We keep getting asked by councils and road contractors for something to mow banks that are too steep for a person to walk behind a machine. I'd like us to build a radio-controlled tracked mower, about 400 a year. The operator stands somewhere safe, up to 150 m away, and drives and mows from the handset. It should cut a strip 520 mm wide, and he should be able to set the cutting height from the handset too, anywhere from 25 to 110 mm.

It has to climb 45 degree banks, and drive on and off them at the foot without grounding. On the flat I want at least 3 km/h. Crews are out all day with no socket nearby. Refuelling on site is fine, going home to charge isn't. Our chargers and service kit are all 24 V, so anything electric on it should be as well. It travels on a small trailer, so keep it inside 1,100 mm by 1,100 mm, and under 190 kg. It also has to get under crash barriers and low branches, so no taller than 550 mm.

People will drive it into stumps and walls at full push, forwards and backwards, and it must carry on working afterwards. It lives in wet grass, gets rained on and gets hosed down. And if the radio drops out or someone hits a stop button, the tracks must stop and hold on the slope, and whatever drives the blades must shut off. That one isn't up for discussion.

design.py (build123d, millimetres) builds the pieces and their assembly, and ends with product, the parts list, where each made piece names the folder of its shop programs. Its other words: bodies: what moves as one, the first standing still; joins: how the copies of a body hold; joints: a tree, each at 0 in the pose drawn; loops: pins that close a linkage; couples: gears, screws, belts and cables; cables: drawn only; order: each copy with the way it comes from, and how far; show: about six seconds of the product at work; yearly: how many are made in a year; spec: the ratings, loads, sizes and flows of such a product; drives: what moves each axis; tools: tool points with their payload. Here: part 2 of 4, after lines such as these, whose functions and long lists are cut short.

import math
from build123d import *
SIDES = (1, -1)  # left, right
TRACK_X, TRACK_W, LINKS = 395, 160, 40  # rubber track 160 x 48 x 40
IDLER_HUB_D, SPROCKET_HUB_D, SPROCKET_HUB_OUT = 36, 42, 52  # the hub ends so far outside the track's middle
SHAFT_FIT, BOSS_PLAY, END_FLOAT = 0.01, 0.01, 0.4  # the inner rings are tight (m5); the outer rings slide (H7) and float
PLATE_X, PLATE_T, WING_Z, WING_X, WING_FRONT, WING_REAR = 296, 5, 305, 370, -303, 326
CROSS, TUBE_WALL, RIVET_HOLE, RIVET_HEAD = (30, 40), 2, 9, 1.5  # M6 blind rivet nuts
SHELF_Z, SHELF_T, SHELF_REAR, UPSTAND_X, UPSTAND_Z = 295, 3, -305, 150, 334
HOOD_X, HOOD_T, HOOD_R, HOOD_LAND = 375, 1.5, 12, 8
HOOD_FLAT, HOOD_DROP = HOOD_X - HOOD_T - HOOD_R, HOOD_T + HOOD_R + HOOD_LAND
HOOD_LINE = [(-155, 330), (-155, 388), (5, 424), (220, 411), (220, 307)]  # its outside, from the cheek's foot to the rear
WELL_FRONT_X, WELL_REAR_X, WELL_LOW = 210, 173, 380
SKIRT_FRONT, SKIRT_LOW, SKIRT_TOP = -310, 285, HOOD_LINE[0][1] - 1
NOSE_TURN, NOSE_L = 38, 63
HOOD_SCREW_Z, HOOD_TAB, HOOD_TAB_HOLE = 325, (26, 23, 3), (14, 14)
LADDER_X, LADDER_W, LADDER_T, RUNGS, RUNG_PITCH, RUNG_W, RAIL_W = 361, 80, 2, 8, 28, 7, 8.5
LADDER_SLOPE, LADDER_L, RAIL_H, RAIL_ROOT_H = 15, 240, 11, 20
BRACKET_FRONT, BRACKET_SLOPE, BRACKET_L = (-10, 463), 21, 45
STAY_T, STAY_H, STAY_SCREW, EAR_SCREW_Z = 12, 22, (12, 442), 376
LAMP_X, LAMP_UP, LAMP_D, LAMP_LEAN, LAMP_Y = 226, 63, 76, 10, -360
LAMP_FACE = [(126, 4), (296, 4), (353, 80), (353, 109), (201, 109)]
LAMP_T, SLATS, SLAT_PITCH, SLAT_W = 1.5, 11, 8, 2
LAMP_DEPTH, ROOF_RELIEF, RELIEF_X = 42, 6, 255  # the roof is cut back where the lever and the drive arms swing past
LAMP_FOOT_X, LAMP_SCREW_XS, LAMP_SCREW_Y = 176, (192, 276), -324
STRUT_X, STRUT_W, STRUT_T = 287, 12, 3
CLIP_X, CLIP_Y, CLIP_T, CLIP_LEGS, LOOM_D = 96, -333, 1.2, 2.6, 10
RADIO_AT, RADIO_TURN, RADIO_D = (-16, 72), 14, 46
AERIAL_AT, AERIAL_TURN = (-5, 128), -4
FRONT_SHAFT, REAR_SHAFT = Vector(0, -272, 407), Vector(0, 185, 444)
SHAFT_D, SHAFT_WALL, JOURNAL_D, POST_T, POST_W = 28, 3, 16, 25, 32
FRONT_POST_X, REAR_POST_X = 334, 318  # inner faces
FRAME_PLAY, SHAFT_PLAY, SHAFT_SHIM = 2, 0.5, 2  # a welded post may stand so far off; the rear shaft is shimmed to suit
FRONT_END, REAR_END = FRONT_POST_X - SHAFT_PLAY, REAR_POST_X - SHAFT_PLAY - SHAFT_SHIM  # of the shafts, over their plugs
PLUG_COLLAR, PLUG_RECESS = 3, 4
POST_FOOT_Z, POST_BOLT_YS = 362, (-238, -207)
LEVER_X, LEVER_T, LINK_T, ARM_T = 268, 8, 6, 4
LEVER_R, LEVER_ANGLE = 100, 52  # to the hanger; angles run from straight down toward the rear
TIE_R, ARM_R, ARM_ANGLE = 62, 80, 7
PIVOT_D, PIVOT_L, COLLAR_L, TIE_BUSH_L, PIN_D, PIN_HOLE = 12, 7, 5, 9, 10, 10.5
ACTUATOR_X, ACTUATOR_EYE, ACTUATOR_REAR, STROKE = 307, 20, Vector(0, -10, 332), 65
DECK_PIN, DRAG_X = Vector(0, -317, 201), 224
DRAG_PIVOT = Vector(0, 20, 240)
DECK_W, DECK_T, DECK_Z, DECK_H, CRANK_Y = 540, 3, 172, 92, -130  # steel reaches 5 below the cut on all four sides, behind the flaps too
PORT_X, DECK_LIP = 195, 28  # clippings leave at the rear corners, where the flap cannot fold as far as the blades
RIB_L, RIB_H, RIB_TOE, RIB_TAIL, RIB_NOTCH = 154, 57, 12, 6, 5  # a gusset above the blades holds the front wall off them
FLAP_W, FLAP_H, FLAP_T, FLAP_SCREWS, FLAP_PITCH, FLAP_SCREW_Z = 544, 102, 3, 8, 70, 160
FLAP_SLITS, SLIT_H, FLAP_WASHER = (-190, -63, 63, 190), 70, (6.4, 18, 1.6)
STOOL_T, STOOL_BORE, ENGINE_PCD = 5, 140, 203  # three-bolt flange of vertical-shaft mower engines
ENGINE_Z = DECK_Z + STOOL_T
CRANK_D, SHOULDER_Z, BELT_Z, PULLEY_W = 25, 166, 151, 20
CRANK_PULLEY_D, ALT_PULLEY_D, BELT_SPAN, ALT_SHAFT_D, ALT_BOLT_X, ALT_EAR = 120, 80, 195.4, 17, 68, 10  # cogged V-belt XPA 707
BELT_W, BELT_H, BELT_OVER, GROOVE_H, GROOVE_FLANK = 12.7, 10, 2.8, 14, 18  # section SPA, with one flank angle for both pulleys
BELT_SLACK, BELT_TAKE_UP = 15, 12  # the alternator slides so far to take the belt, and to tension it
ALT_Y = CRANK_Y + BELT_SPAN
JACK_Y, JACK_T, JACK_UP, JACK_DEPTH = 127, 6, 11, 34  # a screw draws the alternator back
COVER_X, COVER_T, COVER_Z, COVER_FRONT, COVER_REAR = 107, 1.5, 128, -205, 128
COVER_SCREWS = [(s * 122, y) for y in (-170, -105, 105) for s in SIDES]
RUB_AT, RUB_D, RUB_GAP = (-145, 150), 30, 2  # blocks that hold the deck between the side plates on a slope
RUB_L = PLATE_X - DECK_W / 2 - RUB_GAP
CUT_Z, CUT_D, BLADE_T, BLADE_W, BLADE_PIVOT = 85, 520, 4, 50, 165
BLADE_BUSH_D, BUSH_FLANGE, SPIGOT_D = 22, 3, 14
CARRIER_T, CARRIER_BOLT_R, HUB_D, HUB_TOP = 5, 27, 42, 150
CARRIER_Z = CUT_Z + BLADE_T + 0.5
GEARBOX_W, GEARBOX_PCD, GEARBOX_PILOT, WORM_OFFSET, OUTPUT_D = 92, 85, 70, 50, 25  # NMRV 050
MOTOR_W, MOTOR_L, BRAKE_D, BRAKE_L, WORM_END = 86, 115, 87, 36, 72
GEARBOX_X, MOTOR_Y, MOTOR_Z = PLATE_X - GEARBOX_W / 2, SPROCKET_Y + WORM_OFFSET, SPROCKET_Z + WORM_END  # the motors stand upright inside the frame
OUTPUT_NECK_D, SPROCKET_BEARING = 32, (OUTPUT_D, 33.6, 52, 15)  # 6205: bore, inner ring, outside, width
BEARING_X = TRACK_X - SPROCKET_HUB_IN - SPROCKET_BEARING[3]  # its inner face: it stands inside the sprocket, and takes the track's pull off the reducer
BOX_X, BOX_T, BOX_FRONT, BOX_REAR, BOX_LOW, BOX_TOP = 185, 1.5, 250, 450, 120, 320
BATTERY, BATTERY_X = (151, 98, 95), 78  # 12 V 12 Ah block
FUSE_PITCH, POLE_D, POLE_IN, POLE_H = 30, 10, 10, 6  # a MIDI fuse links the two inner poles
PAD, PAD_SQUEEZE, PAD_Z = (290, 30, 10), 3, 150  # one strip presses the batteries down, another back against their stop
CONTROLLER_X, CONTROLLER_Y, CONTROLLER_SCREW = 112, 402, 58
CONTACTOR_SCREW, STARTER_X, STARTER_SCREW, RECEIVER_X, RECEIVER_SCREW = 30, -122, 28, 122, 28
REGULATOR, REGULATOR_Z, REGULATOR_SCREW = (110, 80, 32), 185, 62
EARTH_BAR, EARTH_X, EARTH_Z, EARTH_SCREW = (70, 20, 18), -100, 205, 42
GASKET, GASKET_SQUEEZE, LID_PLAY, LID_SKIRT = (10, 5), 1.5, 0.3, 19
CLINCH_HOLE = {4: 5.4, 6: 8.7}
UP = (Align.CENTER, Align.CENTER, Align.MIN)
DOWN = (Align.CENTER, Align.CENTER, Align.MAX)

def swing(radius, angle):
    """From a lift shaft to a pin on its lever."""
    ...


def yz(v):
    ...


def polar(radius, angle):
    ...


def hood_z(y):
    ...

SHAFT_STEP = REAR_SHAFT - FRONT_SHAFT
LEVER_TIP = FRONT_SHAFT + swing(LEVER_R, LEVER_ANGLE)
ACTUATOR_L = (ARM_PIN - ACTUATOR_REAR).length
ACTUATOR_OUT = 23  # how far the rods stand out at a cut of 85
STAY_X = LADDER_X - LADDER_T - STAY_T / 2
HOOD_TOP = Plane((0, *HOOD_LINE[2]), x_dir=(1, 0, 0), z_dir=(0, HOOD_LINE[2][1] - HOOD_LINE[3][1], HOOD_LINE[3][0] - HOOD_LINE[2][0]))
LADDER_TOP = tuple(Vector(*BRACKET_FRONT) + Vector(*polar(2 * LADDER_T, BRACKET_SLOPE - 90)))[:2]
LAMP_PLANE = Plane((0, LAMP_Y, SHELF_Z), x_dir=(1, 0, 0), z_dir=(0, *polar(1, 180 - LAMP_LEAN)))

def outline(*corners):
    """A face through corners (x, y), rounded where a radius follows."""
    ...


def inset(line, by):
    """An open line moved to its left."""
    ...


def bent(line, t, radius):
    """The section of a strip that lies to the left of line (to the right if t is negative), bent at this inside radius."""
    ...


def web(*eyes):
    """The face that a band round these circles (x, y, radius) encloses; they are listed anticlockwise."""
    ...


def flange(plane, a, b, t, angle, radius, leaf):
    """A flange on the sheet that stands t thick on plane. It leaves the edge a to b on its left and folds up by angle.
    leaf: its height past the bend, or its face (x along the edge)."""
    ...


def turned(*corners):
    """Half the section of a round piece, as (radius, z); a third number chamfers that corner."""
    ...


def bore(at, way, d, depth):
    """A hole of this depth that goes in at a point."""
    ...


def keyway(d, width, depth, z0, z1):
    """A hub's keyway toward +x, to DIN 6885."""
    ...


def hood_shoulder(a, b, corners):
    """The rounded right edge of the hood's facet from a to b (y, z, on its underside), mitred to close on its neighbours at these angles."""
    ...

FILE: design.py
def make_hood_top():
    (front, foot), _, (well, _), (rear, _), _ = HOOD_LINE
    under = inset(HOOD_LINE, -HOOD_T)
    ways = [math.degrees(math.atan2(b[1] - a[1], b[0] - a[0])) for a, b in zip(under, under[1:])]
    corners = [0, *(a - b for a, b in zip(ways, ways[1:])), 0]
    shoulders = [s for k in range(4) for s in hood_shoulder(under[k], under[k + 1], corners[k:k + 2])]
    with BuildPart() as top:
        with BuildSketch(Plane.YZ):
            add(bent(HOOD_LINE, -HOOD_T, HOOD_T))
        extrude(amount=HOOD_FLAT, both=True)
        add(shoulders + [s.mirror(Plane.YZ) for s in shoulders])
        with BuildSketch(Plane.XY.offset(WING_Z)):
            half = [(WELL_FRONT_X, front - 1), (WELL_FRONT_X, front + 6), (WELL_REAR_X, well - 4), (WELL_REAR_X, well + 4)]
            add(outline(*half, *[(-x, y) for x, y in half[::-1]]))
            for s in SIDES:
                with Locations((s * (LEVER_X - 2), rear + 1)):
                    Rectangle(40, rear - REAR_SHAFT.Y + 42, align=(Align.CENTER, Align.MAX))  # for the rear lever, its hanger and its tie rod
                with Locations((s * (REAR_POST_X + POST_T / 2), REAR_SHAFT.Y)):
                    Rectangle(POST_T + 2 * FRAME_PLAY + 1, POST_W + 2)
        extrude(amount=130, mode=Mode.SUBTRACT)
        with BuildSketch(Plane.XZ.offset(-front)):
            for s in SIDES:  # windows for the actuators
                add(outline((s * 270, foot - 1), (s * 340, foot - 1), (s * 340, 373, 4), (s * 270, 373, 4)))
        extrude(amount=-HOOD_T, mode=Mode.SUBTRACT)
        with BuildSketch(Plane.XZ.offset(-rear)):
            with Locations([(s * (REAR_POST_X + POST_T / 2), HOOD_SCREW_Z) for s in SIDES]):
                SlotCenterToCenter(2 * FRAME_PLAY, 7)
        extrude(amount=HOOD_T, mode=Mode.SUBTRACT)
        add(bore(HOOD_TOP.from_local_coords(AERIAL_AT), -HOOD_TOP.z_dir, 6.5, HOOD_T), mode=Mode.SUBTRACT)
    return top.part


def make_hood_side_left():
    inside, edge, nose_z = Plane.YZ.offset(HOOD_X - HOOD_T), inset(HOOD_LINE, -HOOD_DROP), SKIRT_LOW + 20
    rear, rear_z = HOOD_LINE[-1]
    with BuildPart() as side:
        with BuildSketch(inside):
            add(outline((SKIRT_FRONT, SKIRT_LOW), (SKIRT_FRONT, nose_z), (SKIRT_FRONT + 8, nose_z, 4), (SKIRT_FRONT + 26, SKIRT_TOP, 8), (edge[0][0], SKIRT_TOP), *edge[1:],
                        (rear - HOOD_R, rear_z), (rear - HOOD_R, WING_Z - 2)))
        extrude(amount=HOOD_T)
        add(flange(inside, (SKIRT_FRONT, SKIRT_LOW), (SKIRT_FRONT, nose_z), HOOD_T, -NOSE_TURN, HOOD_R, NOSE_L))
    return side.part


def make_hood_side_right():
    return mirror(make_hood_side_left(), Plane.YZ)


def make_hood_tab():
    """Welded inside the skirt's nose and screwed to the shelf; its origin is the screw's axis."""
    (length, width, t), edge = HOOD_TAB, HOOD_TAB_HOLE[1]
    with BuildPart() as tab:
        with BuildSketch():
            add(outline((-length / 2, edge), (-length / 2, edge - width, 6), (length / 2, edge - width, 6), (length / 2, edge)))
            Circle(4, mode=Mode.SUBTRACT)
        extrude(amount=t)
    return tab.part


def make_well_wall():
    (front, foot), _, (well, _) = HOOD_LINE[:3]
    half = [(WELL_FRONT_X + 0.9, front + HOOD_T + 0.3), (WELL_REAR_X - 1.6, well + 4)]
    with BuildPart() as wall:
        with BuildSketch(Plane.XY.offset(foot)):
            add(bent([*half, *[(-x, y) for x, y in half[::-1]]], -HOOD_T, 2 * HOOD_T))
        extrude(amount=100)
        with BuildSketch(Plane.YZ):  # it meets the hood's underside, and rises at the rear to clear the engine
            under = inset(HOOD_LINE, -HOOD_T)
            add(outline((front, foot), (front + 70, foot, 20), (well - 25, WELL_LOW, 20), (well + 10, WELL_LOW), (well + 10, hood_z(well + 10) - HOOD_T), (*under[2], HOOD_T), (*under[1], HOOD_T), (under[1][0], foot + 1)))
        extrude(amount=HOOD_X, both=True, mode=Mode.INTERSECT)
    return wall.part


def make_guard_stay():
    """Stands on the hood inside the guard's bracket and reaches back to the rear shaft's pivot. Its origin is that pivot."""
    y, z = REAR_SHAFT.Y, REAR_SHAFT.Z
    front, foot, h = HOOD_LINE[2][0] + 2, HOOD_LINE[2][0] + 26, STAY_H / 2
    with BuildPart() as stay:
        with BuildSketch():
            add(outline((front - y, hood_z(front) - z), (foot - y, hood_z(foot) - z), (foot - y, -h + 4, 4), (-8, -h), (-8, h), (front - y, h + 4, 4)))
            add(outline((front - y - 6, -h), (front - y + 1, -h), (front - y + 1, h - 4), (front - y - 6, h - 4)))
            Circle(POST_W / 2)
            Circle(JOURNAL_D / 2 + 0.75, mode=Mode.SUBTRACT)
            with Locations((STAY_SCREW[0] - y, STAY_SCREW[1] - z)):
                Circle(3, mode=Mode.SUBTRACT)
        extrude(amount=STAY_T / 2, both=True)
    return stay.part


def slope(at, angle):
    """A plane through (y, z) that rises toward the rear."""
    return Plane((0, *at), x_dir=(1, 0, 0), z_dir=(0, *polar(1, 90 + angle)))


def make_ladder_left():
    """Both rails are folded down, and deepen where they are butt-welded to the bracket."""
    under, inner, outer = slope(LADDER_TOP, LADDER_SLOPE).offset(-LADDER_T), LADDER_X - LADDER_W + 2 * LADDER_T, LADDER_X - 2 * LADDER_T
    ear = under.to_local_coords(Vector(0, FRONT_SHAFT.Y + 4, EAR_SCREW_Z))
    along, down, rail, root = 17 - ear.Y, -ear.Z - LADDER_T, RAIL_H - 2 * LADDER_T, RAIL_ROOT_H - 2 * LADDER_T
    with BuildPart() as ladder:
        with BuildSketch(under):
            add(outline((inner, 0), (inner, -LADDER_L), (outer, -LADDER_L), (outer, 0)))
            with Locations([((inner + outer) / 2, -RUNG_W - k * RUNG_PITCH) for k in range(RUNGS)]):
                RectangleRounded(LADDER_W - 2 * RAIL_W, RUNG_PITCH - RUNG_W, 2, align=(Align.CENTER, Align.MAX), mode=Mode.SUBTRACT)
        extrude(amount=LADDER_T)
        skirt = outline((0, 0), (LADDER_L, 0), (LADDER_L, rail - 1), (along, down - 7, 6), (along, down + 9, 6), (LADDER_L - 12, down + 9, 10), (LADDER_L - 32, rail, 20), (50, rail, 30), (0, root))
        add(flange(under, (outer, 0), (outer, -LADDER_L), LADDER_T, -90, LADDER_T, skirt))
        add(flange(under, (inner, -LADDER_L), (inner, 0), LADDER_T, -90, LADDER_T, outline((0, 0), (LADDER_L, 0), (LADDER_L, root), (LADDER_L - 50, rail, 30), (0, rail, 3))))
        add(bore((LADDER_X, FRONT_SHAFT.Y + 12, EAR_SCREW_Z), (-1, 0, 0), 7, LADDER_T), mode=Mode.SUBTRACT)
    return ladder.part


def make_ladder_right():
    return mirror(make_ladder_left(), Plane.YZ)


def make_guard_bracket():
    half, (y0, z0) = LADDER_W / 2, BRACKET_FRONT
    y1, z1 = y0 + polar(BRACKET_L, BRACKET_SLOPE)[0], z0 + polar(BRACKET_L, BRACKET_SLOPE)[1]
    section = Plane((0, y0, z0), x_dir=(1, 0, 0), z_dir=(0, *polar(-1, BRACKET_SLOPE)))
    with BuildPart() as bracket:
        with BuildSketch(section.offset(30)):
            add(bent([(half, -70), (half, 0), (-half, 0), (-half, -70)], LADDER_T, LADDER_T))
        extrude(amount=-BRACKET_L - 30)
        with BuildSketch(Plane.YZ):
            foot, knee = hood_z(HOOD_LINE[2][0]) + 0.2, Vector(*polar(2 * LADDER_T, BRACKET_SLOPE - 90))
            butt = Vector(*LADDER_TOP) + Vector(*polar(RAIL_ROOT_H, LADDER_SLOPE - 90))
            add(outline((y0, z0), LADDER_TOP, (butt.X, butt.Y), (butt.X, foot), (y1 + knee.X, foot), (y1 + knee.X, z1 + knee.Y), (y1, z1), (y1 - 2, z1 + 5), (y0 - 2, z0 + 5)))
            with Locations(STAY_SCREW):
                Circle(3.5, mode=Mode.SUBTRACT)
        extrude(amount=half, both=True, mode=Mode.INTERSECT)
    return bracket.part


def make_lamp_housing_left():
    back, face = LAMP_PLANE.offset(-LAMP_T), LAMP_FACE
    rise = 2 * LAMP_T * math.tan(math.radians(45 + LAMP_LEAN / 2))  # the foot's bend starts so far up the face
    face = [(face[0][0], rise), (face[1][0], rise), *face[2:]]
    window = inset([face[-1], *face, face[0]], 9)[1:-1]

    def short(a, b):
        step = (Vector(*b) - Vector(*a)).normalized() * 2
        return tuple(Vector(*a) + step)[:2], tuple(Vector(*b) - step)[:2]
    with BuildPart() as housing:
        with BuildSketch(back):
            add(outline(face[0], (face[0][0], 0.3), (LAMP_FOOT_X, 0.3), (LAMP_FOOT_X, rise), *face[1:]))
            with BuildSketch(mode=Mode.SUBTRACT):
                with Locations([(LAMP_X, window[0][1] + 3 + k * SLAT_PITCH) for k in range(SLATS)]):
                    Rectangle(300, SLAT_PITCH - SLAT_W)
                add(outline(*window), mode=Mode.INTERSECT)
                with Locations((LAMP_X, LAMP_UP)):
                    Circle(LAMP_D / 2 - 2, mode=Mode.SUBTRACT)
                    Rectangle(SLAT_W, LAMP_UP, align=(Align.CENTER, Align.MAX), mode=Mode.SUBTRACT)
                    Circle(LAMP_D / 2 - 4)
        extrude(amount=LAMP_T)
        long = math.dist(face[0], face[4]) - 4
        cheek = outline((0, 0), (long, 0), (long, LAMP_DEPTH), (12, LAMP_DEPTH))
        wide, step, shallow = math.dist(face[4], face[3]) - 4, RELIEF_X - face[4][0] - 2, LAMP_DEPTH - ROOF_RELIEF
        roof = outline((0, 0), (wide, 0), (wide, shallow), (step, shallow), (step - ROOF_RELIEF, LAMP_DEPTH), (0, LAMP_DEPTH))
        add(flange(back, *short(face[1], (LAMP_FOOT_X, rise)), LAMP_T, -90 - LAMP_LEAN, LAMP_T, 46))
        for a, b, leaf in ((0, 4, cheek), (4, 3, roof), (3, 2, 14), (2, 1, 9)):
            add(flange(back, *short(face[a], face[b]), LAMP_T, -90, LAMP_T, leaf))
        add([bore((x, LAMP_SCREW_Y, SHELF_Z - 1), (0, 0, 1), d, LAMP_T + 2) for x, d in ((LAMP_X, 9), *[(x, CLINCH_HOLE[6]) for x in LAMP_SCREW_XS])], mode=Mode.SUBTRACT)
    return housing.part


def make_lamp_housing_right():
    return mirror(make_lamp_housing_left(), Plane.YZ)


def make_lamp_strut():
    """Props the housing's top from its foot; it is drawn in y and z."""
    top = [yz(LAMP_PLANE.from_local_coords((0, LAMP_FACE[-1][1] + LAMP_T, -depth))) for depth in (6 + STRUT_W, 6)]
    with BuildPart() as strut:
        with BuildSketch():
            add(outline((LAMP_SCREW_Y, SHELF_Z + LAMP_T), (LAMP_SCREW_Y + STRUT_W, SHELF_Z + LAMP_T), *top))
        extrude(amount=STRUT_T / 2, both=True)
    return strut.part


# Deck lift

def lift_tube(end):
    with BuildPart() as tube:
        with BuildSketch():
            Circle(SHAFT_D / 2)
            Circle(SHAFT_D / 2 - SHAFT_WALL, mode=Mode.SUBTRACT)
        extrude(amount=end - PLUG_COLLAR, both=True)
    return tube.part


def make_front_tube():
    return lift_tube(FRONT_END)


def make_rear_tube():
    return lift_tube(REAR_END)


def make_tube_plug():
    """z = 0 meets the tube's end; the pivot cap centres in its recess."""
    r, recess, floor = SHAFT_D / 2 - SHAFT_WALL - 0.05, JOURNAL_D / 2 + 0.05, PLUG_COLLAR - PLUG_RECESS
    with BuildPart() as plug:
        revolve(turned((4, -18, 0.4), (r, -18, 1), (r, 0), (SHAFT_D / 2, 0), (SHAFT_D / 2, PLUG_COLLAR, 0.5), (recess, PLUG_COLLAR, 0.4), (recess, floor), (4, floor)), Axis.Z)
    return plug.part


def pivot_cap(journal, head):
    r = JOURNAL_D / 2 - 0.02
    with BuildPart() as cap:
        revolve(turned((4.25, 0), (r, 0, 0.5), (r, journal), (POST_W / 2, journal, 0.5), (POST_W / 2, journal + head, 1.5), (7, journal + head, 0.4), (7, journal + head - 8), (4.25, journal + head - 8)), Axis.Z)
    return cap.part


FRONT_CAP, REAR_CAP = (PLUG_RECESS + POST_T + 2 * SHAFT_PLAY, 12), (PLUG_RECESS + STAY_X + STAY_T / 2 + FRAME_PLAY - REAR_END, 12)  # journal, head


def make_front_cap():
    return pivot_cap(*FRONT_CAP)


def make_rear_cap():
    return pivot_cap(*REAR_CAP)


def make_front_post():
    foot, step, back = WING_Z - FRONT_SHAFT.Z, POST_FOOT_Z - FRONT_SHAFT.Z, POST_BOLT_YS[1] + 14 - FRONT_SHAFT.Y
    with BuildPart() as post:
        with BuildSketch():
            add(outline((-22, foot), (back, foot), (back, step, 4), (POST_W / 2 + 6, step, 2), (POST_W / 2, POST_W / 2, 15), (-POST_W / 2, POST_W / 2, 15), (-POST_W / 2, step, 2), (-22, step, 3)))
            Circle(JOURNAL_D / 2 + 1, mode=Mode.SUBTRACT)
            with Locations((12, EAR_SCREW_Z - FRONT_SHAFT.Z)):
                Circle(3, mode=Mode.SUBTRACT)
        extrude(amount=POST_T / 2, both=True)
        add([bore((y - FRONT_SHAFT.Y, step, 0), (0, -1, 0), 9, step - foot) for y in POST_BOLT_YS], mode=Mode.SUBTRACT)
    return post.part


def make_lever():
    elbow, tip = yz(swing(TIE_R, ARM_ANGLE)), yz(swing(LEVER_R, LEVER_ANGLE))
    with BuildPart() as lever:
        with BuildSketch():
            add(web((0, 0, SHAFT_D / 2 + 5), (*elbow, 14)))
            add(web((*elbow, 14), (*tip, 12)))
            Circle(SHAFT_D / 2 + 0.1, mode=Mode.SUBTRACT)
            with Locations(elbow):
                Circle(PIVOT_D / 2 + 0.05, mode=Mode.SUBTRACT)
            with Locations(tip):
                Circle(4, mode=Mode.SUBTRACT)
        extrude(amount=LEVER_T / 2, both=True)
    return lever.part


def make_drive_arm():
    pin = yz(swing(ARM_R, ARM_ANGLE))
    with BuildPart() as arm:
        with BuildSketch():
            add(web((0, 0, SHAFT_D / 2 + 4), (*pin, 12)))
            Circle(SHAFT_D / 2 + 0.1, mode=Mode.SUBTRACT)
            with Locations(pin):
                Circle(PIN_HOLE / 2, mode=Mode.SUBTRACT)
        extrude(amount=ARM_T / 2, both=True)
    return arm.part


def link(length, width, first, second, t=LINK_T):
    with BuildPart() as bar:
        with BuildSketch():
            with Locations((length / 2, 0)):
                SlotCenterToCenter(length, width)
            for x, d in ((0, first), (length, second)):
                with Locations((x, 0)):
                    Circle(d / 2, mode=Mode.SUBTRACT)
        extrude(amount=t / 2, both=True)
    return bar.part


def make_hanger():
    return link((DECK_PIN - LEVER_TIP).length, 24, PIVOT_D + 0.1, PIN_HOLE)


def make_tie_rod():
    return link(SHAFT_STEP.length, 18, 8, 8, LEVER_T)


def make_drag_link():
    return link((DECK_PIN - DRAG_PIVOT).length, 24, PIVOT_D + 0.1, PIN_HOLE)


def make_link_bush():
    with BuildPart() as bush:
        revolve(turned((4.1, 0), (9, 0, 0.4), (9, COLLAR_L), (PIVOT_D / 2, COLLAR_L), (PIVOT_D / 2, COLLAR_L + PIVOT_L, 0.4), (4.1, COLLAR_L + PIVOT_L)), Axis.Z)
    return bush.part


def make_tie_bush():
    with BuildPart() as bush:
        revolve(turned((4.1, 0), (PIVOT_D / 2, 0, 0.4), (PIVOT_D / 2, TIE_BUSH_L, 0.4), (4.1, TIE_BUSH_L)), Axis.Z)
    return bush.part


# Deck and cutter

def engine_bolts():
    return [(polar(ENGINE_PCD / 2, a)[0], CRANK_Y + polar(ENGINE_PCD / 2, a)[1]) for a in (30, 150, 270)]


def flap_screws():
    return [(k - (FLAP_SCREWS - 1) / 2) * FLAP_PITCH for k in range(FLAP_SCREWS)]


def drive_holes(crank_hole, cover_hole):
    """The openings that deck and stool share."""
    with BuildSketch() as holes:
        with Locations((0, CRANK_Y)):
            Circle(crank_hole / 2)
        with Locations(engine_bolts()):
            Circle(4.5)
        with Locations((0, ALT_Y + (BELT_TAKE_UP - BELT_SLACK) / 2)):
            SlotCenterToCenter(BELT_SLACK + BELT_TAKE_UP, 44, rotation=90)
            with Locations((ALT_BOLT_X, 0), (-ALT_BOLT_X, 0)):
                SlotCenterToCenter(BELT_SLACK + BELT_TAKE_UP, 9, rotation=90)
        with Locations(COVER_SCREWS):
            Circle(cover_hole / 2)
    return holes.sketch


def make_deck():
    under, half = Plane.XY.offset(DECK_Z - DECK_T), DECK_W / 2 - 2 * DECK_T
    corners = [(-half, CRANK_Y - half), (-half, CRANK_Y + half), (half, CRANK_Y + half), (half, CRANK_Y - half)]
    relief, drop, lip = 1.5, DECK_H - 2 * DECK_T, DECK_LIP - 2 * DECK_T
    middle, reach = half - relief, half + DECK_T - 0.3  # the walls meet at the corners, which are welded shut
    wall = Pos(middle, 0) * outline((-reach, 0), (reach, 0), (reach, drop), (-reach, drop))
    ported = Pos(middle, 0) * outline((-reach, 0), (reach, 0), (reach, lip), (PORT_X, lip, 8), (PORT_X, drop, 8), (-PORT_X, drop, 8), (-PORT_X, lip, 8), (-reach, lip))
    with BuildPart() as deck:
        with BuildSketch(under):
            add(outline(*corners))
            add(drive_holes(64, 6), mode=Mode.SUBTRACT)
        extrude(amount=DECK_T)
        for a, b, leaf in zip(corners, corners[1:] + corners[:1], (wall, ported, wall, wall)):
            step = (Vector(*b) - Vector(*a)).normalized() * relief
            add(flange(under, tuple(Vector(*a) + step)[:2], tuple(Vector(*b) - step)[:2], DECK_T, -90, DECK_T, leaf))
        add([bore((x, CRANK_Y + s * DECK_W / 2, FLAP_SCREW_Z), (0, -s, 0), CLINCH_HOLE[6], DECK_T) for s in SIDES for x in flap_screws()], mode=Mode.SUBTRACT)
        add([bore((s * DECK_W / 2, *RUB_AT), (-s, 0, 0), 9, DECK_T) for s in SIDES], mode=Mode.SUBTRACT)
    return deck.part


def make_deck_rib():
    """Its origin lies in the corner between the deck's top and its front wall; a notch clears the bend."""
    with BuildPart() as rib:
        with BuildSketch():
            add(outline((RIB_NOTCH, 0), (0, -RIB_NOTCH), (0, -RIB_H), (RIB_TOE, -RIB_H, 10), (RIB_L, -RIB_TAIL), (RIB_L, 0)))
        extrude(amount=DECK_T / 2, both=True)
    return rib.part


def make_stool():
    with BuildPart() as stool:
        with BuildSketch():
            add(outline((-60, -252, 20), (40, -252, 20), (134, -190, 15), (134, -70, 20), (75, 20, 30), (134, 90, 10), (134, 134, 10), (-134, 134, 10), (-134, 90, 10), (-75, 20, 30), (-134, -70, 20), (-134, -190, 15)))
            add(drive_holes(STOOL_BORE, 5), mode=Mode.SUBTRACT)
        extrude(amount=STOOL_T)
    return stool.part


def make_jack_lug():
    with BuildPart() as lug:
        with BuildSketch():
            add(outline((-20, -JACK_UP), (20, -JACK_UP), (11, JACK_UP, 8), (-11, JACK_UP, 8)))
            Circle(4.5, mode=Mode.SUBTRACT)
        extrude(amount=JACK_T)
    return lug.part


def make_rub_block():
    with BuildPart() as block:
        revolve(turned((4.25, 0), (RUB_D / 2, 0, 0.5), (RUB_D / 2, RUB_L, 2), (7, RUB_L, 0.4), (7, RUB_L - 10), (4.25, RUB_L - 10)), Axis.Z)
    return block.part


def deck_lug(foot, rise):
    """A lug whose foot runs from foot[0] to foot[1] in y, with its hole rise above it at the origin."""
    with BuildPart() as lug:
        with BuildSketch():
            add(outline((foot[0], -rise), (foot[1], -rise), (13, -10, 10), (13, 13, 11), (-13, 13, 11)))
            Circle(PIN_HOLE / 2, mode=Mode.SUBTRACT)
        extrude(amount=LINK_T / 2, both=True)
    return lug.part


def make_front_lug():
    return deck_lug((-20, 20), DECK_PIN.Z - DECK_Z)


def make_rear_lug():
    return deck_lug((-70, -10), DECK_PIN.Z + SHAFT_STEP.Z - DECK_Z)


def make_flap():
    with BuildPart() as flap:
        with BuildSketch():
            with Locations((0, DECK_Z - FLAP_SCREW_Z)):
                Rectangle(FLAP_W, FLAP_H, align=(Align.CENTER, Align.MAX))
            with Locations([(x, 0) for x in flap_screws()]):
                Circle(3.25, mode=Mode.SUBTRACT)
            with Locations([(x, DECK_Z - FLAP_SCREW_Z - FLAP_H) for x in FLAP_SLITS]):
                SlotOverall(2 * SLIT_H, 3, rotation=90, mode=Mode.SUBTRACT)  # slits part it into tongues, which give one by one
        extrude(amount=FLAP_T)
    return flap.part


def belt_pan(end):
    """Half of the belt's cover, from the crank to this end; the halves come off with the cutter in place."""
    top, foot, way = DECK_Z - DECK_T, COVER_SCREWS[0][0] + 10, math.copysign(1, end - CRANK_Y)
    seam, fold, wall = CRANK_Y + way / 2, end - way * 2 * COVER_T, way * (COVER_X - 2 * COVER_T - 1)
    with BuildPart() as cover:
        with BuildSketch(Plane.XZ.offset(-fold)):
            add(bent([(-foot, top), (2 - COVER_X, top), (2 - COVER_X, COVER_Z + COVER_T), (COVER_X - 2, COVER_Z + COVER_T), (COVER_X - 2, top), (foot, top)], -COVER_T, COVER_T))
        extrude(amount=fold - seam)
        add(flange(Plane.XY.offset(COVER_Z), (-wall, fold), (wall, fold), COVER_T, 90, COVER_T, top - COVER_Z - 2 * COVER_T - 1))
        add([bore((x, y, top), (0, 0, -1), 6, COVER_T) for x, y in COVER_SCREWS] + [bore((0, CRANK_Y, COVER_Z), (0, 0, 1), HUB_D + 4, COVER_T)], mode=Mode.SUBTRACT)
    return cover.part


def make_belt_cover():
    return belt_pan(COVER_REAR)


def make_pulley_cover():
    return belt_pan(COVER_FRONT)


def belt_half(depth):
    """Half the width of belt and groove, so far under their top."""
    return BELT_W / 2 - depth * math.tan(math.radians(GROOVE_FLANK))

def v_rim(pitch):
    """The groove, from the pulley's underside up; z = 0 is the belt's middle."""
    r, half = pitch / 2 + BELT_OVER, PULLEY_W / 2
    return [(r, -half, 0.5), (r, -belt_half(0)), (r - GROOVE_H, -belt_half(GROOVE_H)), (r - GROOVE_H, belt_half(GROOVE_H)), (r, belt_half(0)), (r, half, 0.5)]


def make_crank_pulley():
    top, low, half = SHOULDER_Z - BELT_Z, HUB_TOP - BELT_Z, PULLEY_W / 2
    with BuildPart() as pulley:
        revolve(turned((CRANK_D / 2, low, 0.5), (45, low), (45, -half, 0.5), *v_rim(CRANK_PULLEY_D), (HUB_D / 2, half), (HUB_D / 2, top, 0.5), (CRANK_D / 2, top, 0.5)), Axis.Z)
        add(keyway(CRANK_D, 8, 3.3, low, top), mode=Mode.SUBTRACT)
    return pulley.part


def make_alternator_pulley():
    top, half = SHOULDER_Z - BELT_Z, PULLEY_W / 2
    with BuildPart() as pulley:
        revolve(turned((ALT_SHAFT_D / 2, -half, 0.5), *v_rim(ALT_PULLEY_D), (16, half), (16, top, 0.5), (ALT_SHAFT_D / 2, top, 0.5)), Axis.Z)
        add(keyway(ALT_SHAFT_D, 5, 2.3, -half, top), mode=Mode.SUBTRACT)
    return pulley.part


def make_cutter_hub():
    top = HUB_TOP - CARRIER_Z - CARRIER_T
    with BuildPart() as hub:
        revolve(turned((CRANK_D / 2, 0, 0.5), (36, 0, 0.5), (36, 12, 1), (HUB_D / 2, 12), (HUB_D / 2, top, 0.8), (CRANK_D / 2, top, 0.8)), Axis.Z)
        add(keyway(CRANK_D, 8, 3.3, 0, top), mode=Mode.SUBTRACT)
        add([bore((0, s * CARRIER_BOLT_R, 0), (0, 0, 1), 8, 12) for s in SIDES], mode=Mode.SUBTRACT)
    return hub.part


def make_blade_carrier():
    with BuildPart() as carrier:
        with BuildSketch():
            add(web((-BLADE_PIVOT, 0, BLADE_W / 2 - 2), (0, 0, 42)))
            add(web((0, 0, 42), (BLADE_PIVOT, 0, BLADE_W / 2 - 2)))
            Circle(5, mode=Mode.SUBTRACT)
            for s in SIDES:
                with Locations((s * BLADE_PIVOT, 0)):
                    Circle(SPIGOT_D / 2, mode=Mode.SUBTRACT)
                with Locations((0, s * CARRIER_BOLT_R)):
                    Circle(4.25, mode=Mode.SUBTRACT)
        extrude(amount=CARRIER_T)
    return carrier.part


BLADE_TIP, BLADE_EDGE, BLADE_BEVEL = CUT_D / 2 - BLADE_PIVOT - 1.5, 30, 30


def blade_blank():
    half = BLADE_W / 2
    with BuildPart() as blade:
        with BuildSketch():
            add(outline((-half, -half, half), (BLADE_TIP, -half), (BLADE_TIP, 10), (42, 10), (42, 6, 2), (36, 6, 2), (30, half, 6), (-half, half, half)))
            Circle(BLADE_BUSH_D / 2 + 0.15, mode=Mode.SUBTRACT)
        extrude(amount=BLADE_T)
        wide = BLADE_TIP - 42
        add(flange(Plane.XY, (42, 10), (BLADE_TIP, 10), BLADE_T, 35, 3 * BLADE_T, outline((0, 0), (wide, 0), (wide - 3, 22, 3), (8, 22, 6))))  # the wing lifts the grass
    return blade.part


def make_blade():
    """Its pivot is the origin; it cuts toward -y."""
    half = BLADE_W / 2
    with BuildPart() as blade:
        add(blade_blank())
        with BuildSketch(Plane.YZ.offset(BLADE_EDGE)):
            add(outline((-half, 0), (-half + BLADE_T / math.tan(math.radians(BLADE_BEVEL)), BLADE_T), (-half, BLADE_T)))
        extrude(amount=BLADE_TIP, mode=Mode.SUBTRACT)
    return blade.part


def make_blade_bush():
    """Its spigot takes the blade's pull into the carrier. The screw is sunk into it, so that nothing turns below the deck's edge."""
    neck, top = BLADE_T + 0.5, BLADE_T + CARRIER_T
    with BuildPart() as bush:
        revolve(turned((5.1, 6.1 - BUSH_FLANGE), (11.2, -BUSH_FLANGE), (17, -BUSH_FLANGE, 1), (17, 0), (BLADE_BUSH_D / 2, 0), (BLADE_BUSH_D / 2, neck, 0.4),
                       (SPIGOT_D / 2 - 0.02, neck), (SPIGOT_D / 2 - 0.02, top, 0.4), (5.1, top)), Axis.Z)
    return bush.part


# Bought units

CASE_R, HEAD_X, ALT_FOOT_R = 92, -20, 48


def plan(z, grow=0):
    """The engine shroud's outline at a height above the flange."""
    return Plane.XY.offset(z) * web((-56, -124, 22 + grow), (56, -124, 22 + grow), (0, 0, 110 + grow))


def make_engine_block():
    """Crankcase, finned cylinder and head. z = 0 is the flange; the head points to -y."""
    with BuildPart() as block:
        with BuildSketch():
            Circle(114)
            with Locations((HEAD_X, -105)):
                RectangleRounded(150, 110, 40)
        extrude(amount=9)
        with Locations((0, 0, 9)):
            Cone(104, CASE_R, 30, align=UP)
            Cylinder(CASE_R, 104, align=UP)
        with Locations((HEAD_X, -100, 9)):
            Box(84, 80, 104, align=UP)
        with Locations([(HEAD_X, -84 - 8 * k, 18) for k in range(6)]):
            Box(124, 3, 92, align=UP)
        with BuildSketch(Plane.XY.offset(9)):
            with Locations((HEAD_X, -140)):
                SlotOverall(126, 30)
        extrude(amount=84, taper=2)
        add([bore((HEAD_X + x, -150, z), (0, -1, 0), 10, 9) for x in (-42, -14, 14, 42) for z in (36, 76)])  # the valve cover's bolts
        with PolarLocations(ENGINE_PCD / 2, 3, 30):
            Cylinder(11, 24, align=UP)
            Cylinder(4, 18, align=UP, mode=Mode.SUBTRACT)
        Cylinder(30, 6, align=DOWN)  # pilot with the oil seal
        with Locations((0, 0, -6)):
            Cylinder(15.1, 90, align=UP, mode=Mode.SUBTRACT)
    return block.part


def make_engine_shroud():
    """Fan shroud with the recoil starter, its handle and the fuel tank."""
    with BuildPart() as shroud:
        add(Solid.make_loft([plan(z, grow).outer_wire() for z, grow in ((113, 0), (180, 0), (201, -10))], ruled=True))
        with BuildSketch(Plane.YZ):
            add(outline((-150, 140), (-146, 140), (-146, 158, 14), (-72, 202), (-150, 202)))
        extrude(amount=120, both=True, mode=Mode.SUBTRACT)
        with BuildSketch(slope((-141, 161), 31)):  # chevrons on the nose
            for y, wide in ((8, 62), (32, 50)):
                add(outline((-wide, y + 34), (-wide + 18, y), (wide - 18, y), (wide, y + 34), (wide - 10, y + 34), (wide - 24, y + 9), (24 - wide, y + 9), (10 - wide, y + 34)))
        extrude(amount=2.5, both=True, mode=Mode.SUBTRACT)
        with BuildSketch(Plane.XY.offset(113)):
            add(outline((-140, 10, 25), (160, 10, 25), (160, 112, 35), (-140, 112, 35)))
        tank = extrude(amount=72, mode=Mode.PRIVATE)
        add(tank.fillet(12, tank.edges().group_by(Axis.Z)[-1]))
        revolve(Plane.XZ * outline((0, 190), (90, 190), (90, 204, 3), (72, 236, 5), (66, 236), (64, 240, 2), (58, 240), (57, 238.5), (55, 238.5), (54, 240), (0, 241)), Axis.Z)
        with Locations([Rot(0, 0, 72 * g + 13 * k + 4) * Pos(r, 0, z) * Rot(0, -29, 0) for g in range(5) for k in range(4) for r, z in ((85, 212), (78, 225))]):
            Box(12, 14, 11, mode=Mode.SUBTRACT)  # the cooling air's way in
        with Locations(Pos(-55, 78, 196) * Rot(0, -25, 0)):
            Cylinder(9, 66, align=UP)
        with Locations((112, 60, 180)):
            Cylinder(24, 30, align=UP)
    return shroud.part


def make_filler_cap():
    with BuildPart() as cap:
        Cylinder(34, 24, align=UP)
        fillet(cap.edges().group_by(Axis.Z)[-1], 4)
        chamfer(cap.edges().group_by(Axis.Z)[0], 2)
    return cap.part


def make_air_cleaner():
    with BuildPart() as cleaner:
        with Locations((146, -62, 70)):
            Box(56, 100, 80, align=UP)
        fillet(cleaner.edges(), 12)
        add(bore((125, -50, 95), (-1, 0, 0), 28, 65))  # carburettor
        add(bore((0, 0, 0), (0, 0, 1), 2 * CASE_R, 113), mode=Mode.SUBTRACT)
    return cleaner.part


def make_silencer():
    with BuildPart() as silencer:
        with Locations((-150, -66, 30)):
            Box(64, 104, 76, align=UP)
        fillet(silencer.edges(), 14)
        add([bore((-125, -50, 70), (1, 0, 0), 26, 65), bore((-158, -112, 56), (0, -1, 0), 20, 18)])
        add([bore((0, 0, 0), (0, 0, 1), 2 * CASE_R, 113), bore((-158, -112, 56), (0, -1, 0), 16, 18)], mode=Mode.SUBTRACT)
    return silencer.part


def make_starter_motor():
    with BuildPart() as starter:
        Cylinder(26, 84, align=DOWN)
        chamfer(starter.edges().group_by(Axis.Z)[0], 4)
    return starter.part


def keyed_shaft(steps, key, tap):
    """A shaft along z through (radius, z) steps; key: width, depth, length, z of its middle; tap: d, depth, z of the end, way in."""
    with BuildPart() as shaft:
        revolve(turned((0, steps[0][1]), *steps, (0, steps[-1][1])), Axis.Z)
        radius = min(c[0] for c in steps)
        with BuildSketch(Plane.YZ.offset(radius - key[1])):
            with Locations((0, key[3])):
                SlotOverall(key[2], key[0], rotation=90)
        extrude(amount=key[1] + 1, mode=Mode.SUBTRACT)
        add(bore((0, 0, tap[2]), (0, 0, tap[3]), tap[0], tap[1]), mode=Mode.SUBTRACT)
    return shaft.part


CRANK_END, CRANK_KEY_Z, ALT_END, ALT_KEY_Z = 98 - ENGINE_Z, 138 - ENGINE_Z, 142 - ENGINE_Z, 154 - ENGINE_Z
OUTPUT_SHOULDER, OUTPUT_END = BEARING_X - GEARBOX_X, TRACK_X + SPROCKET_HUB_OUT - 5 - GEARBOX_X
OUTPUT_SEAT_END = OUTPUT_SHOULDER + SPROCKET_BEARING[3]
OUTPUT_KEY = (OUTPUT_SEAT_END + OUTPUT_END) / 2


def make_crankshaft():
    r, shoulder = CRANK_D / 2 - 0.01, SHOULDER_Z - ENGINE_Z
    return keyed_shaft([(r, CRANK_END, 1), (r, shoulder), (15, shoulder), (15, 83.9)], (8, 4, 50, CRANK_KEY_Z), (9.525, 36, CRANK_END, 1))


def make_alternator():
    with BuildPart() as body:
        with BuildSketch():
            SlotCenterToCenter(2 * ALT_BOLT_X, 24)
        extrude(amount=ALT_EAR)
        revolve(turned((0, 0), (ALT_FOOT_R, 0), (ALT_FOOT_R, 22), (54, 30), (54, 108, 8), (0, 108)), Axis.Z)
        with Locations((0, 0, 66)):
            with PolarLocations(55, 20):
                Box(8, 7, 56, mode=Mode.SUBTRACT)
        with Locations((ALT_BOLT_X, 0), (-ALT_BOLT_X, 0)):
            Cylinder(4.25, ALT_EAR, align=UP, mode=Mode.SUBTRACT)
        revolve(turned((0, 0), (11.1, 0), (11.1, 59.9), (15.1, 59.9), (15.1, 70), (0, 70)), Axis.Z, mode=Mode.SUBTRACT)
        add(bore((0, ALT_FOOT_R, JACK_UP), (0, -1, 0), 8, JACK_DEPTH), mode=Mode.SUBTRACT)
    return body.part


def make_alternator_shaft():
    r, shoulder = ALT_SHAFT_D / 2 - 0.01, SHOULDER_Z - ENGINE_Z
    return keyed_shaft([(r, ALT_END, 0.5), (r, shoulder), (11, shoulder), (11, 60), (15, 60), (15, 69.9)], (5, 3, 20, ALT_KEY_Z), (6, 18, ALT_END, 1))


def make_v_belt():
    with BuildPart() as belt:
        path = web((0, 0, CRANK_PULLEY_D / 2), (0, BELT_SPAN, ALT_PULLEY_D / 2)).outer_wire()
        with BuildSketch(Plane((0, -CRANK_PULLEY_D / 2, 0), x_dir=(0, -1, 0), z_dir=(-1, 0, 0))):
            add(outline(*[(BELT_OVER - depth, s * belt_half(depth)) for depth, s in ((0, -1), (0, 1), (BELT_H, 1), (BELT_H, -1))]))  # without its cogs
        sweep(path=path)
    return belt.part


def make_worm_reducer():
    """Size 50 worm box: the output runs along x through the origin, the worm stands behind it along z."""
    half = GEARBOX_W / 2
    with BuildPart() as box:
        with BuildSketch(Plane.YZ):
            add(outline((-60, -60, 8), (84, -60, 8), (84, 60, 8), (-60, 60, 8)))
        extrude(amount=half - 6, both=True)
        with Locations([(s * (half - 6), 68, z) for s in SIDES for z in (-36, -12, 12, 36)]):
            Box(16, 22, 16, mode=Mode.SUBTRACT)  # cooling ribs
        add([bore((-half, 0, 0), (1, 0, 0), 104, GEARBOX_W), bore((-half - 3, 0, 0), (1, 0, 0), GEARBOX_PILOT, GEARBOX_W + 6), bore((0, WORM_OFFSET, WORM_END), (0, 0, -1), MOTOR_W, 17)])
        add(bore((-half - 3, 0, 0), (1, 0, 0), 32.2, GEARBOX_W + 6), mode=Mode.SUBTRACT)
        add([bore((s * half, *polar(GEARBOX_PCD / 2, a)), (-s, 0, 0), 8, 16) for s in SIDES for a in (45, 135, 225, 315)], mode=Mode.SUBTRACT)
    return box.part


def make_track_motor():
    with BuildPart() as motor:
        with BuildSketch():
            RectangleRounded(MOTOR_W, MOTOR_W, 16)
        extrude(amount=MOTOR_L)
        with Locations((0, 0, MOTOR_L / 2)):
            with PolarLocations(MOTOR_W / 2, 4):
                with Locations([(0, 10 * k) for k in range(-2, 3)]):
                    Box(5, 4, MOTOR_L - 24, mode=Mode.SUBTRACT)
    return motor.part


def make_motor_brake():
    with BuildPart() as brake:
        Cylinder(BRAKE_D / 2, BRAKE_L, align=UP)
        chamfer(brake.edges().group_by(Axis.Z)[-1], 3)
    return brake.part


def make_output_shaft():
    """Its extension is to order: a shoulder and an m5 seat for the bearing, then the keyed end."""
    neck, seat, r = OUTPUT_NECK_D / 2, (OUTPUT_D + SHAFT_FIT) / 2, OUTPUT_D / 2 - 0.01
    steps = [(neck, -GEARBOX_W / 2 - 3), (neck, OUTPUT_SHOULDER), (seat, OUTPUT_SHOULDER), (seat, OUTPUT_SEAT_END), (r, OUTPUT_SEAT_END), (r, OUTPUT_END, 1)]
    return keyed_shaft(steps, (8, 4, 50, OUTPUT_KEY), (8, 22, OUTPUT_END, -1))


def make_actuator():
    """The rear eye is the origin, with its pin along y; the rod points to +z and the motor lies at -x."""
    nose = ACTUATOR_L - ACTUATOR_OUT - 20
    with BuildPart() as housing:
        with BuildSketch(Plane.XY.offset(14)):
            with Locations((-19, 0)):
                SlotCenterToCenter(38, 42)
        extrude(amount=30)
        fillet(housing.edges().group_by(Axis.Z)[0] + housing.edges().group_by(Axis.Z)[-1], 2.5)
        Box(ACTUATOR_EYE, ACTUATOR_EYE, 15, align=UP)
        Cylinder(ACTUATOR_EYE / 2, ACTUATOR_EYE, rotation=(90, 0, 0))
        Cylinder(PIN_D / 2 + 0.1, ACTUATOR_EYE, rotation=(90, 0, 0), mode=Mode.SUBTRACT)
        add([bore((0, 0, 44), (0, 0, 1), 33, nose - 44), bore((0, 0, nose), (0, 0, -1), 36, 14), bore((-38, 0, 44), (0, 0, 1), 34, 58), bore((-36, 0, 14), (0, 0, -1), 10, 8)])
        add(bore((0, 0, 44), (0, 0, 1), ACTUATOR_EYE + 0.3, nose), mode=Mode.SUBTRACT)
    return housing.part


def make_actuator_rod():
    with BuildPart() as rod:
        revolve(turned((0, 44 + ACTUATOR_OUT), (ACTUATOR_EYE / 2, 44 + ACTUATOR_OUT), (ACTUATOR_EYE / 2, ACTUATOR_L + 11, 2), (0, ACTUATOR_L + 11)), Axis.Z)
        add(bore((0, -ACTUATOR_EYE, ACTUATOR_L), (0, 1, 0), PIN_D + 0.2, 2 * ACTUATOR_EYE), mode=Mode.SUBTRACT)
    return rod.part


def make_lamp():
    """A round work lamp on its stem, in the frame of the left housing, less LAMP_X."""
    front = LAMP_PLANE.from_local_coords((0, LAMP_UP, -LAMP_T - 0.5))
    with BuildPart() as lamp:
        add(Plane(front, z_dir=-LAMP_PLANE.z_dir) * Solid.revolve(Plane.XZ * outline((0, 0), (LAMP_D / 2, 0), (LAMP_D / 2, 16, 4), (24, 38, 8), (0, 38)), 360, Axis.Z))
        with Locations((0, LAMP_SCREW_Y, SHELF_Z + LAMP_T)):
            Box(28, 20, 40, align=UP)
            Cylinder(4, 16, align=UP, mode=Mode.SUBTRACT)
    return lamp.part


def make_lamp_lens():
    with BuildPart() as lens:
        Cylinder(LAMP_D / 2 - 5, 4, align=UP)
        with Locations([(0, 0, 4), *[(*polar(21, 60 * k + 30), 4) for k in range(6)]]):
            Cone(10, 6, 2, align=UP)
    return lens.part


GIMBAL, GIMBAL_D, SCREEN_Z, SWITCH_Z, POCKET = (42, 90), 44, 28, 123, 2
RADIO_FACE = Plane.XZ.offset(RADIO_D / 2)


def make_transmitter():
    half = [(60, 3, 8), (72, 18, 20), (72, 112, 25), (56, 134, 15), (28, 140, 10), (18, 151, 6)]
    with BuildPart() as case:
        with BuildSketch(Plane.XZ):
            add(outline(*half, *[(-c[0], *c[1:]) for c in half[::-1]]))
        extrude(amount=RADIO_D / 2, both=True)
        fillet(case.edges().filter_by(Plane.XZ), 5)
        with Locations((50, 0), (-50, 0)):
            Box(12, RADIO_D - 2, 7, align=UP)  # feet
        with BuildSketch(Plane.YZ):  # a grip on each side
            with Locations((8, 82)):
                RectangleRounded(12, 36, 5)
        extrude(amount=half[1][0] + 2, both=True)
        with Locations((0, -8, half[-1][1] - 2)):
            Box(26, 12, 4, align=UP)  # the aerial's cap
        with BuildSketch(RADIO_FACE):
            with Locations([(s * GIMBAL[0], GIMBAL[1]) for s in SIDES]):
                Circle(GIMBAL_D / 2)
            with Locations((0, SCREEN_Z)):
                RectangleRounded(54, 34, 2)
                with Locations((-37, 0), (37, 0)):
                    RectangleRounded(12, 36, 4)
            add(outline((-66, 60), (-48, 52), (48, 52), (66, 60), (66, 62), (48, 54), (-48, 54), (-66, 62)))
            for s in SIDES:
                add(outline((s * 30, 116, 2), (s * 58, 115, 2), (s * 52, 128, 3), (s * 25, 132, 2)))  # pockets for the toggles
                for z in (16, 25, 34):
                    add(outline((s * 47, z), (s * 63, z + 6), (s * 63, z + 9), (s * 47, z + 3)))  # finger grooves
                with Locations((s * 32, 60), (s * 40, 61)):
                    Circle(1.2)
        extrude(amount=-POCKET, mode=Mode.SUBTRACT)
        with BuildSketch(RADIO_FACE):
            with Locations((0, 98)):
                RectangleRounded(22, 32, 4)
            with Locations([(s * 37, SCREEN_Z + 11 * k) for s in SIDES for k in (-1, 0, 1)]):
                Circle(3.5)
        extrude(amount=2, both=True)
        with BuildSketch(RADIO_FACE):  # the power slider
            with Locations((0, 94)):
                RectangleRounded(16, 15, 2)
        extrude(amount=4)
    return case.part


def make_gimbal():
    with BuildPart() as gimbal:
        Cylinder(GIMBAL_D / 2, 2, align=UP)
        with Locations((0, 0, 2)):
            Box(34, 14, 3, align=UP)
            Cylinder(2, 14, align=UP)
        with Locations((0, 0, 14)):
            Cylinder(4, 9, align=UP)
    return gimbal.part


def make_display():
    with BuildPart() as display:
        with BuildSketch():
            RectangleRounded(54, 34, 2)
        extrude(amount=1.5)
    return display.part


def make_radio_switch():
    with BuildPart() as switch:
        Cylinder(5, 3, align=UP)
        Cone(2, 3, 10, align=UP)
    return switch.part


def make_aerial():
    """A rubber whip, folded flat on its bulkhead socket."""
    with BuildPart() as aerial:
        Cylinder(6, 16, align=UP)
        Cylinder(3.175, 10, align=DOWN)
        add(bore((-8, 0, 15), (1, 0, 0), 9, 88))
    return aerial.part


# Units in the rear box

def battery_poles():
    return [(s * (BATTERY_X - FUSE_PITCH / 2), POLE_IN - BATTERY[1] / 2, BATTERY[2] + POLE_H) for s in SIDES]


def make_battery():
    with BuildPart() as battery:
        Box(*BATTERY, align=UP)
        fillet(battery.edges().filter_by(Axis.Z), 3)
        with Locations(battery_poles()):
            Cylinder(POLE_D / 2, POLE_H, align=DOWN)
            Cylinder(2.5, 10, align=DOWN, mode=Mode.SUBTRACT)
    return battery.part


def make_fuse():
    with BuildPart() as fuse:
        with BuildSketch():
            SlotCenterToCenter(FUSE_PITCH, 12)
            with GridLocations(FUSE_PITCH, 1, 2, 1):
                Circle(2.9, mode=Mode.SUBTRACT)
        extrude(amount=1)
        Box(16, 12, 8)
    return fuse.part


def make_battery_pad():
    with BuildPart() as pad:
        Box(*PAD, align=DOWN)
    return pad.part


def make_pole_boot():
    """A rubber cap that grips the pole; the cable leaves at the top."""
    with BuildPart() as boot:
        revolve(turned((POLE_D / 2 - 0.3, -POLE_H), (8, -POLE_H), (8, 10, 2), (4.5, 10), (4.5, 7), (6.5, 5), (6.5, -1), (POLE_D / 2 - 0.3, -1)), Axis.Z)
    return boot.part


def make_fuse_cover():
    """A rubber cap that grips the fuse's body and hides both inner poles."""
    with BuildPart() as cover:
        with BuildSketch(Plane.XY.offset(-POLE_H)):
            SlotCenterToCenter(FUSE_PITCH, 17)
        extrude(amount=POLE_H + 7)
        with BuildSketch(Plane.XY.offset(-POLE_H)):
            SlotCenterToCenter(FUSE_PITCH, 11.6)
        extrude(amount=POLE_H + 4, mode=Mode.SUBTRACT)
    return cover.part


def make_lid_gasket():
    """It sticks under the lid, and the walls' upper edge presses into it."""
    size, corner = (2 * BOX_X, BOX_REAR - BOX_FRONT), BOX_T
    with BuildPart() as gasket:
        Box(*size, GASKET[1], align=DOWN)
        chamfer(gasket.edges().group_by(Axis.Z)[-1], corner)
        Box(*[side - 2 * GASKET[0] for side in size], GASKET[1], align=DOWN, mode=Mode.SUBTRACT)
    return gasket.part


def footed(size, screw, ribs=0):
    """The case of an electrical unit, with a foot for an M4 screw at each end of x."""
    with BuildPart() as case:
        Box(*size, align=UP)
        fillet(case.edges().filter_by(Axis.Z), 3)
        if ribs:
            with Locations([(0, (k - (ribs - 1) / 2) * size[1] / (ribs + 1), size[2]) for k in range(ribs)]):
                Box(size[0] - 16, 3, 8, mode=Mode.SUBTRACT)
        with BuildSketch():
            SlotCenterToCenter(2 * screw, 14)
            with Locations((screw, 0), (-screw, 0)):
                Circle(2.25, mode=Mode.SUBTRACT)
        extrude(amount=2)
    return case.part


def make_motor_controller():
    return footed((100, 78, 42), CONTROLLER_SCREW, 7)


def make_regulator():
    return footed(REGULATOR, REGULATOR_SCREW, 8)


def make_earth_bar():
    return footed(EARTH_BAR, EARTH_SCREW)


def make_receiver():
    return footed((42, 28, 16), RECEIVER_SCREW)


def solenoid(screw):
    with BuildPart() as relay:
        add(footed((30, 30, 4), screw))
        Cylinder(19, 36, align=UP)
        with Locations((0, 0, 36)):
            Box(30, 42, 10, align=UP)
            with Locations((0, 12), (0, -12)):
                Cylinder(4, 20, align=UP)
    return relay.part


def make_contactor():
    return solenoid(CONTACTOR_SCREW)


def make_starter_relay():
    return solenoid(STARTER_SCREW)


def panel_unit(head, neck, body):
    """A unit for a round panel hole. z = 0 is the panel's face; head: its half section; body: diameter and depth behind the panel."""
    with BuildPart() as unit:
        revolve(turned((0, -body[1]), (body[0] / 2, -body[1], 1), (body[0] / 2, -14), (neck / 2, -14), (neck / 2, 0), *head, (0, head[-1][1])), Axis.Z)
    return unit.part


def make_stop_button():
    return panel_unit([(14.75, 0), (14.75, 11), (9, 11), (9, 20), (20, 20), (20, 39, 5)], 22, (21, 45))


def make_voltmeter():
    return panel_unit([(18, 0), (18, 4, 1.5)], 28, (27, 36))


def make_main_switch():
    with BuildPart() as switch:
        add(panel_unit([(20, 0), (20, 8, 2), (8, 8), (8, 20)], 22, (21, 45)))
        with Locations((0, 0, 20)):
            Box(46, 9, 14, align=UP)
    return switch.part


def make_breaker():
    return panel_unit([(9, 0), (9, 4), (4, 4), (4, 12, 1)], 12, (11, 40))


def make_charging_socket():
    return panel_unit([(10, 0), (10, 12, 1)], 16, (15, 20))


def panel_nut(d):
    with BuildPart() as nut:
        with BuildSketch():
            RegularPolygon(d / 2 + 2.5, 6, major_radius=False)
            Circle(d / 2, mode=Mode.SUBTRACT)
        extrude(amount=4)
    return nut.part


def make_breather():
    """Air goes in under its hood, through a fine mesh, which is left off"""
    with BuildPart() as plug:
        revolve(turned((9, -8), (12.5, -8, 0.6), (12.5, 0), (17, 0), (17, 10, 2), (0, 10), (0, 8), (9, 8)), Axis.Z)
        with PolarLocations(13, 6):
            with Locations((0, 0, 4.5)):
                Box(10, 8, 5, mode=Mode.SUBTRACT)
    return plug.part


def gland(d, flats, height):
    """A cable gland with its thread along -z. Its seal is drawn open, for the thickest cable"""
    with BuildPart() as body:
        revolve(turned((0, -8), (d / 2, -8, 0.6), (d / 2, 0), (0.48 * flats, 0), (0.48 * flats, height, 2), (0, height)), Axis.Z)
        for z, high in ((0, 4), (6, 8)):
            with BuildSketch(Plane.XY.offset(z)):
                RegularPolygon(flats / 2, 6, major_radius=False)
            extrude(amount=high)
        Cylinder(0.32 * d, 3 * height, mode=Mode.SUBTRACT)
    return body.part


def clip_reach(d):
    """From a P-clip's cable to its screw."""
    return d / 2 + 8


def p_clip(d):
    """The cable runs along y above the origin; the screw lies at +x."""
    r, b, end = (d + CLIP_T) / 2, 1 + CLIP_T / 2, clip_reach(d) + 5
    middle, upper = r + CLIP_T / 2, CLIP_LEGS - CLIP_T / 2
    fall = math.degrees(math.asin((middle - upper - b) / (r + b)))
    knee = polar(r + b, fall)[0]
    with BuildPart() as band:
        with BuildLine(Plane.XZ) as path:
            Line((end, CLIP_T / 2), (0, CLIP_T / 2))
            CenterArc((0, middle), r, -90, -270 - fall)
            CenterArc((knee, upper + b), b, 180 - fall, 90 + fall)
            Line((knee, upper), (end, upper))
        with BuildSketch(Plane((end, 0, CLIP_T / 2), x_dir=(0, 1, 0), z_dir=(-1, 0, 0))):
            Rectangle(10, CLIP_T)
        sweep(path=path.line)
        with Locations((clip_reach(d), 0)):
            Cylinder(2.2, 10, mode=Mode.SUBTRACT)
        fillet(band.edges().filter_by(Axis.Z).group_by(Axis.X)[-1], 4)
    return band.part


# Standard parts

def shank(d, length):
    return [(0, -length), (d / 2, -length, min(0.6, 0.12 * d)), (d / 2, 0)]


def socket_screw(d, length, head, socket, top):
    with BuildPart() as screw:
        revolve(head(shank(d, length)), Axis.Z)
        with BuildSketch(Plane.XY.offset(top)):
            RegularPolygon(socket / 2, 6, major_radius=False)
        extrude(amount=-0.33 * d, mode=Mode.SUBTRACT)
    return screw.part


def button_screw(d, length, flange_d=None):
    """ISO 7380-1, or ISO 7380-2 with its flange."""
    r, k = {3: 2.85, 4: 3.8, 5: 4.75, 6: 5.25, 8: 7}[d], 0.55 * d
    rim = [(flange_d / 2, 0), (flange_d / 2, 0.19 * d), (r, 0.19 * d)] if flange_d else [(r, 0), (r, 0.08 * d)]
    stem = [(0, -length), (0.425 * d, -length), (d / 2, 0.075 * d - length), (d / 2, 0)]
    return socket_screw(d, length, lambda _: Plane.XZ * outline(*stem, *rim, (0.6 * r, k, 0.4 * r), (0, k)), 0.625 * d, k)


def cap_screw(d, length):
    return socket_screw(d, length, lambda stem: turned(*stem, (0.8125 * d, 0), (0.8125 * d, d, 0.7), (0, d)), 0.75 * d, d)


def countersunk_screw(d, length):
    return socket_screw(d, length, lambda stem: turned(*stem[:2], (d / 2, -0.62 * d), (1.12 * d, 0), (0, 0)), 0.625 * d, 0)


FLATS = {4: 7, 6: 10, 8: 13, 9.525: 14.3, 10: 16, 12: 18}


def hexagon(d, height):
    with BuildPart() as head:
        with BuildSketch():
            RegularPolygon(FLATS[d] / 2, 6, major_radius=False)
        extrude(amount=height)
        revolve(turned((0, 0), (FLATS[d], 0), (FLATS[d], height - 0.3 * FLATS[d]), (0.48 * FLATS[d], height), (0, height)), Axis.Z, mode=Mode.INTERSECT)
    return head.part


def hex_bolt(d, length):
    with BuildPart() as bolt:
        add(hexagon(d, {6: 4, 8: 5.3, 9.525: 6, 10: 6.4, 12: 7.5}[d]))
        revolve(turned(*shank(d, length), (0, 0)), Axis.Z)
    return bolt.part


def hex_nut(d, height):
    with BuildPart() as nut:
        add(hexagon(d, height))
        Cylinder(d / 2, height, align=UP, mode=Mode.SUBTRACT)
    return nut.part


def lock_nut(d, height, top):
    with BuildPart() as nut:
        add(hex_nut(d, height))
        revolve(turned((d / 2, height), (0.47 * FLATS[d], height), (0.4 * FLATS[d], top), (d / 2, top)), Axis.Z)
    return nut.part


def coach_bolt(d, length):
    """DIN 603, with its square neck."""
    r, k, neck = {8: (10, 4.4, 5), 10: (12, 5, 6)}[d]
    with BuildPart() as bolt:
        revolve(Plane.XZ * outline((0, -length), (0.425 * d, -length), (d / 2, 0.075 * d - length), (d / 2, 0), (r, 0), (r, 0.5), (0.45 * r, k, 1.4 * r), (0, k)), Axis.Z)
        Box(d, d, neck, align=DOWN)
    return bolt.part


def ring(inside, outside, height):
    with BuildPart() as washer:
        Cylinder(outside / 2, height, align=UP)
        Cylinder(inside / 2, height, align=UP, mode=Mode.SUBTRACT)
    return washer.part


def clinch_nut(d):
    outside, height = {4: (7.9, 2), 6: (11, 4)}[d]
    with BuildPart() as nut:
        revolve(turned((d / 2, -0.9), (CLINCH_HOLE[d] / 2, -0.9), (CLINCH_HOLE[d] / 2, 0), (outside / 2, 0), (outside / 2, height), (d / 2, height)), Axis.Z)
    return nut.part


def make_rivet_nut():
    """Its body fills the hole; the collar that forms behind the wall is left off"""
    with BuildPart() as nut:
        revolve(turned((3, -13.9), (RIVET_HOLE / 2, -13.9, 0.4), (RIVET_HOLE / 2, 0), (6.5, 0), (6.5, RIVET_HEAD), (3.6, RIVET_HEAD), (3.6, -7.4), (3, -7.4)), Axis.Z)
    return nut.part


def parallel_key(width, height, length):
    """Its floor lies on x = 0; it runs along z."""
    with BuildPart() as key:
        with BuildSketch(Plane.YZ):
            SlotOverall(length, width, rotation=90)
        extrude(amount=height)
    return key.part


def clevis_pin(length):
    with BuildPart() as pin:
        revolve(turned((0, -length), (PIN_D / 2, -length, 1), (PIN_D / 2, 0), (9, 0), (9, 4, 1), (0, 4)), Axis.Z)
        add(bore((-PIN_D, 0, 4.5 - length), (1, 0, 0), 3.2, 2 * PIN_D), mode=Mode.SUBTRACT)
    return pin.part
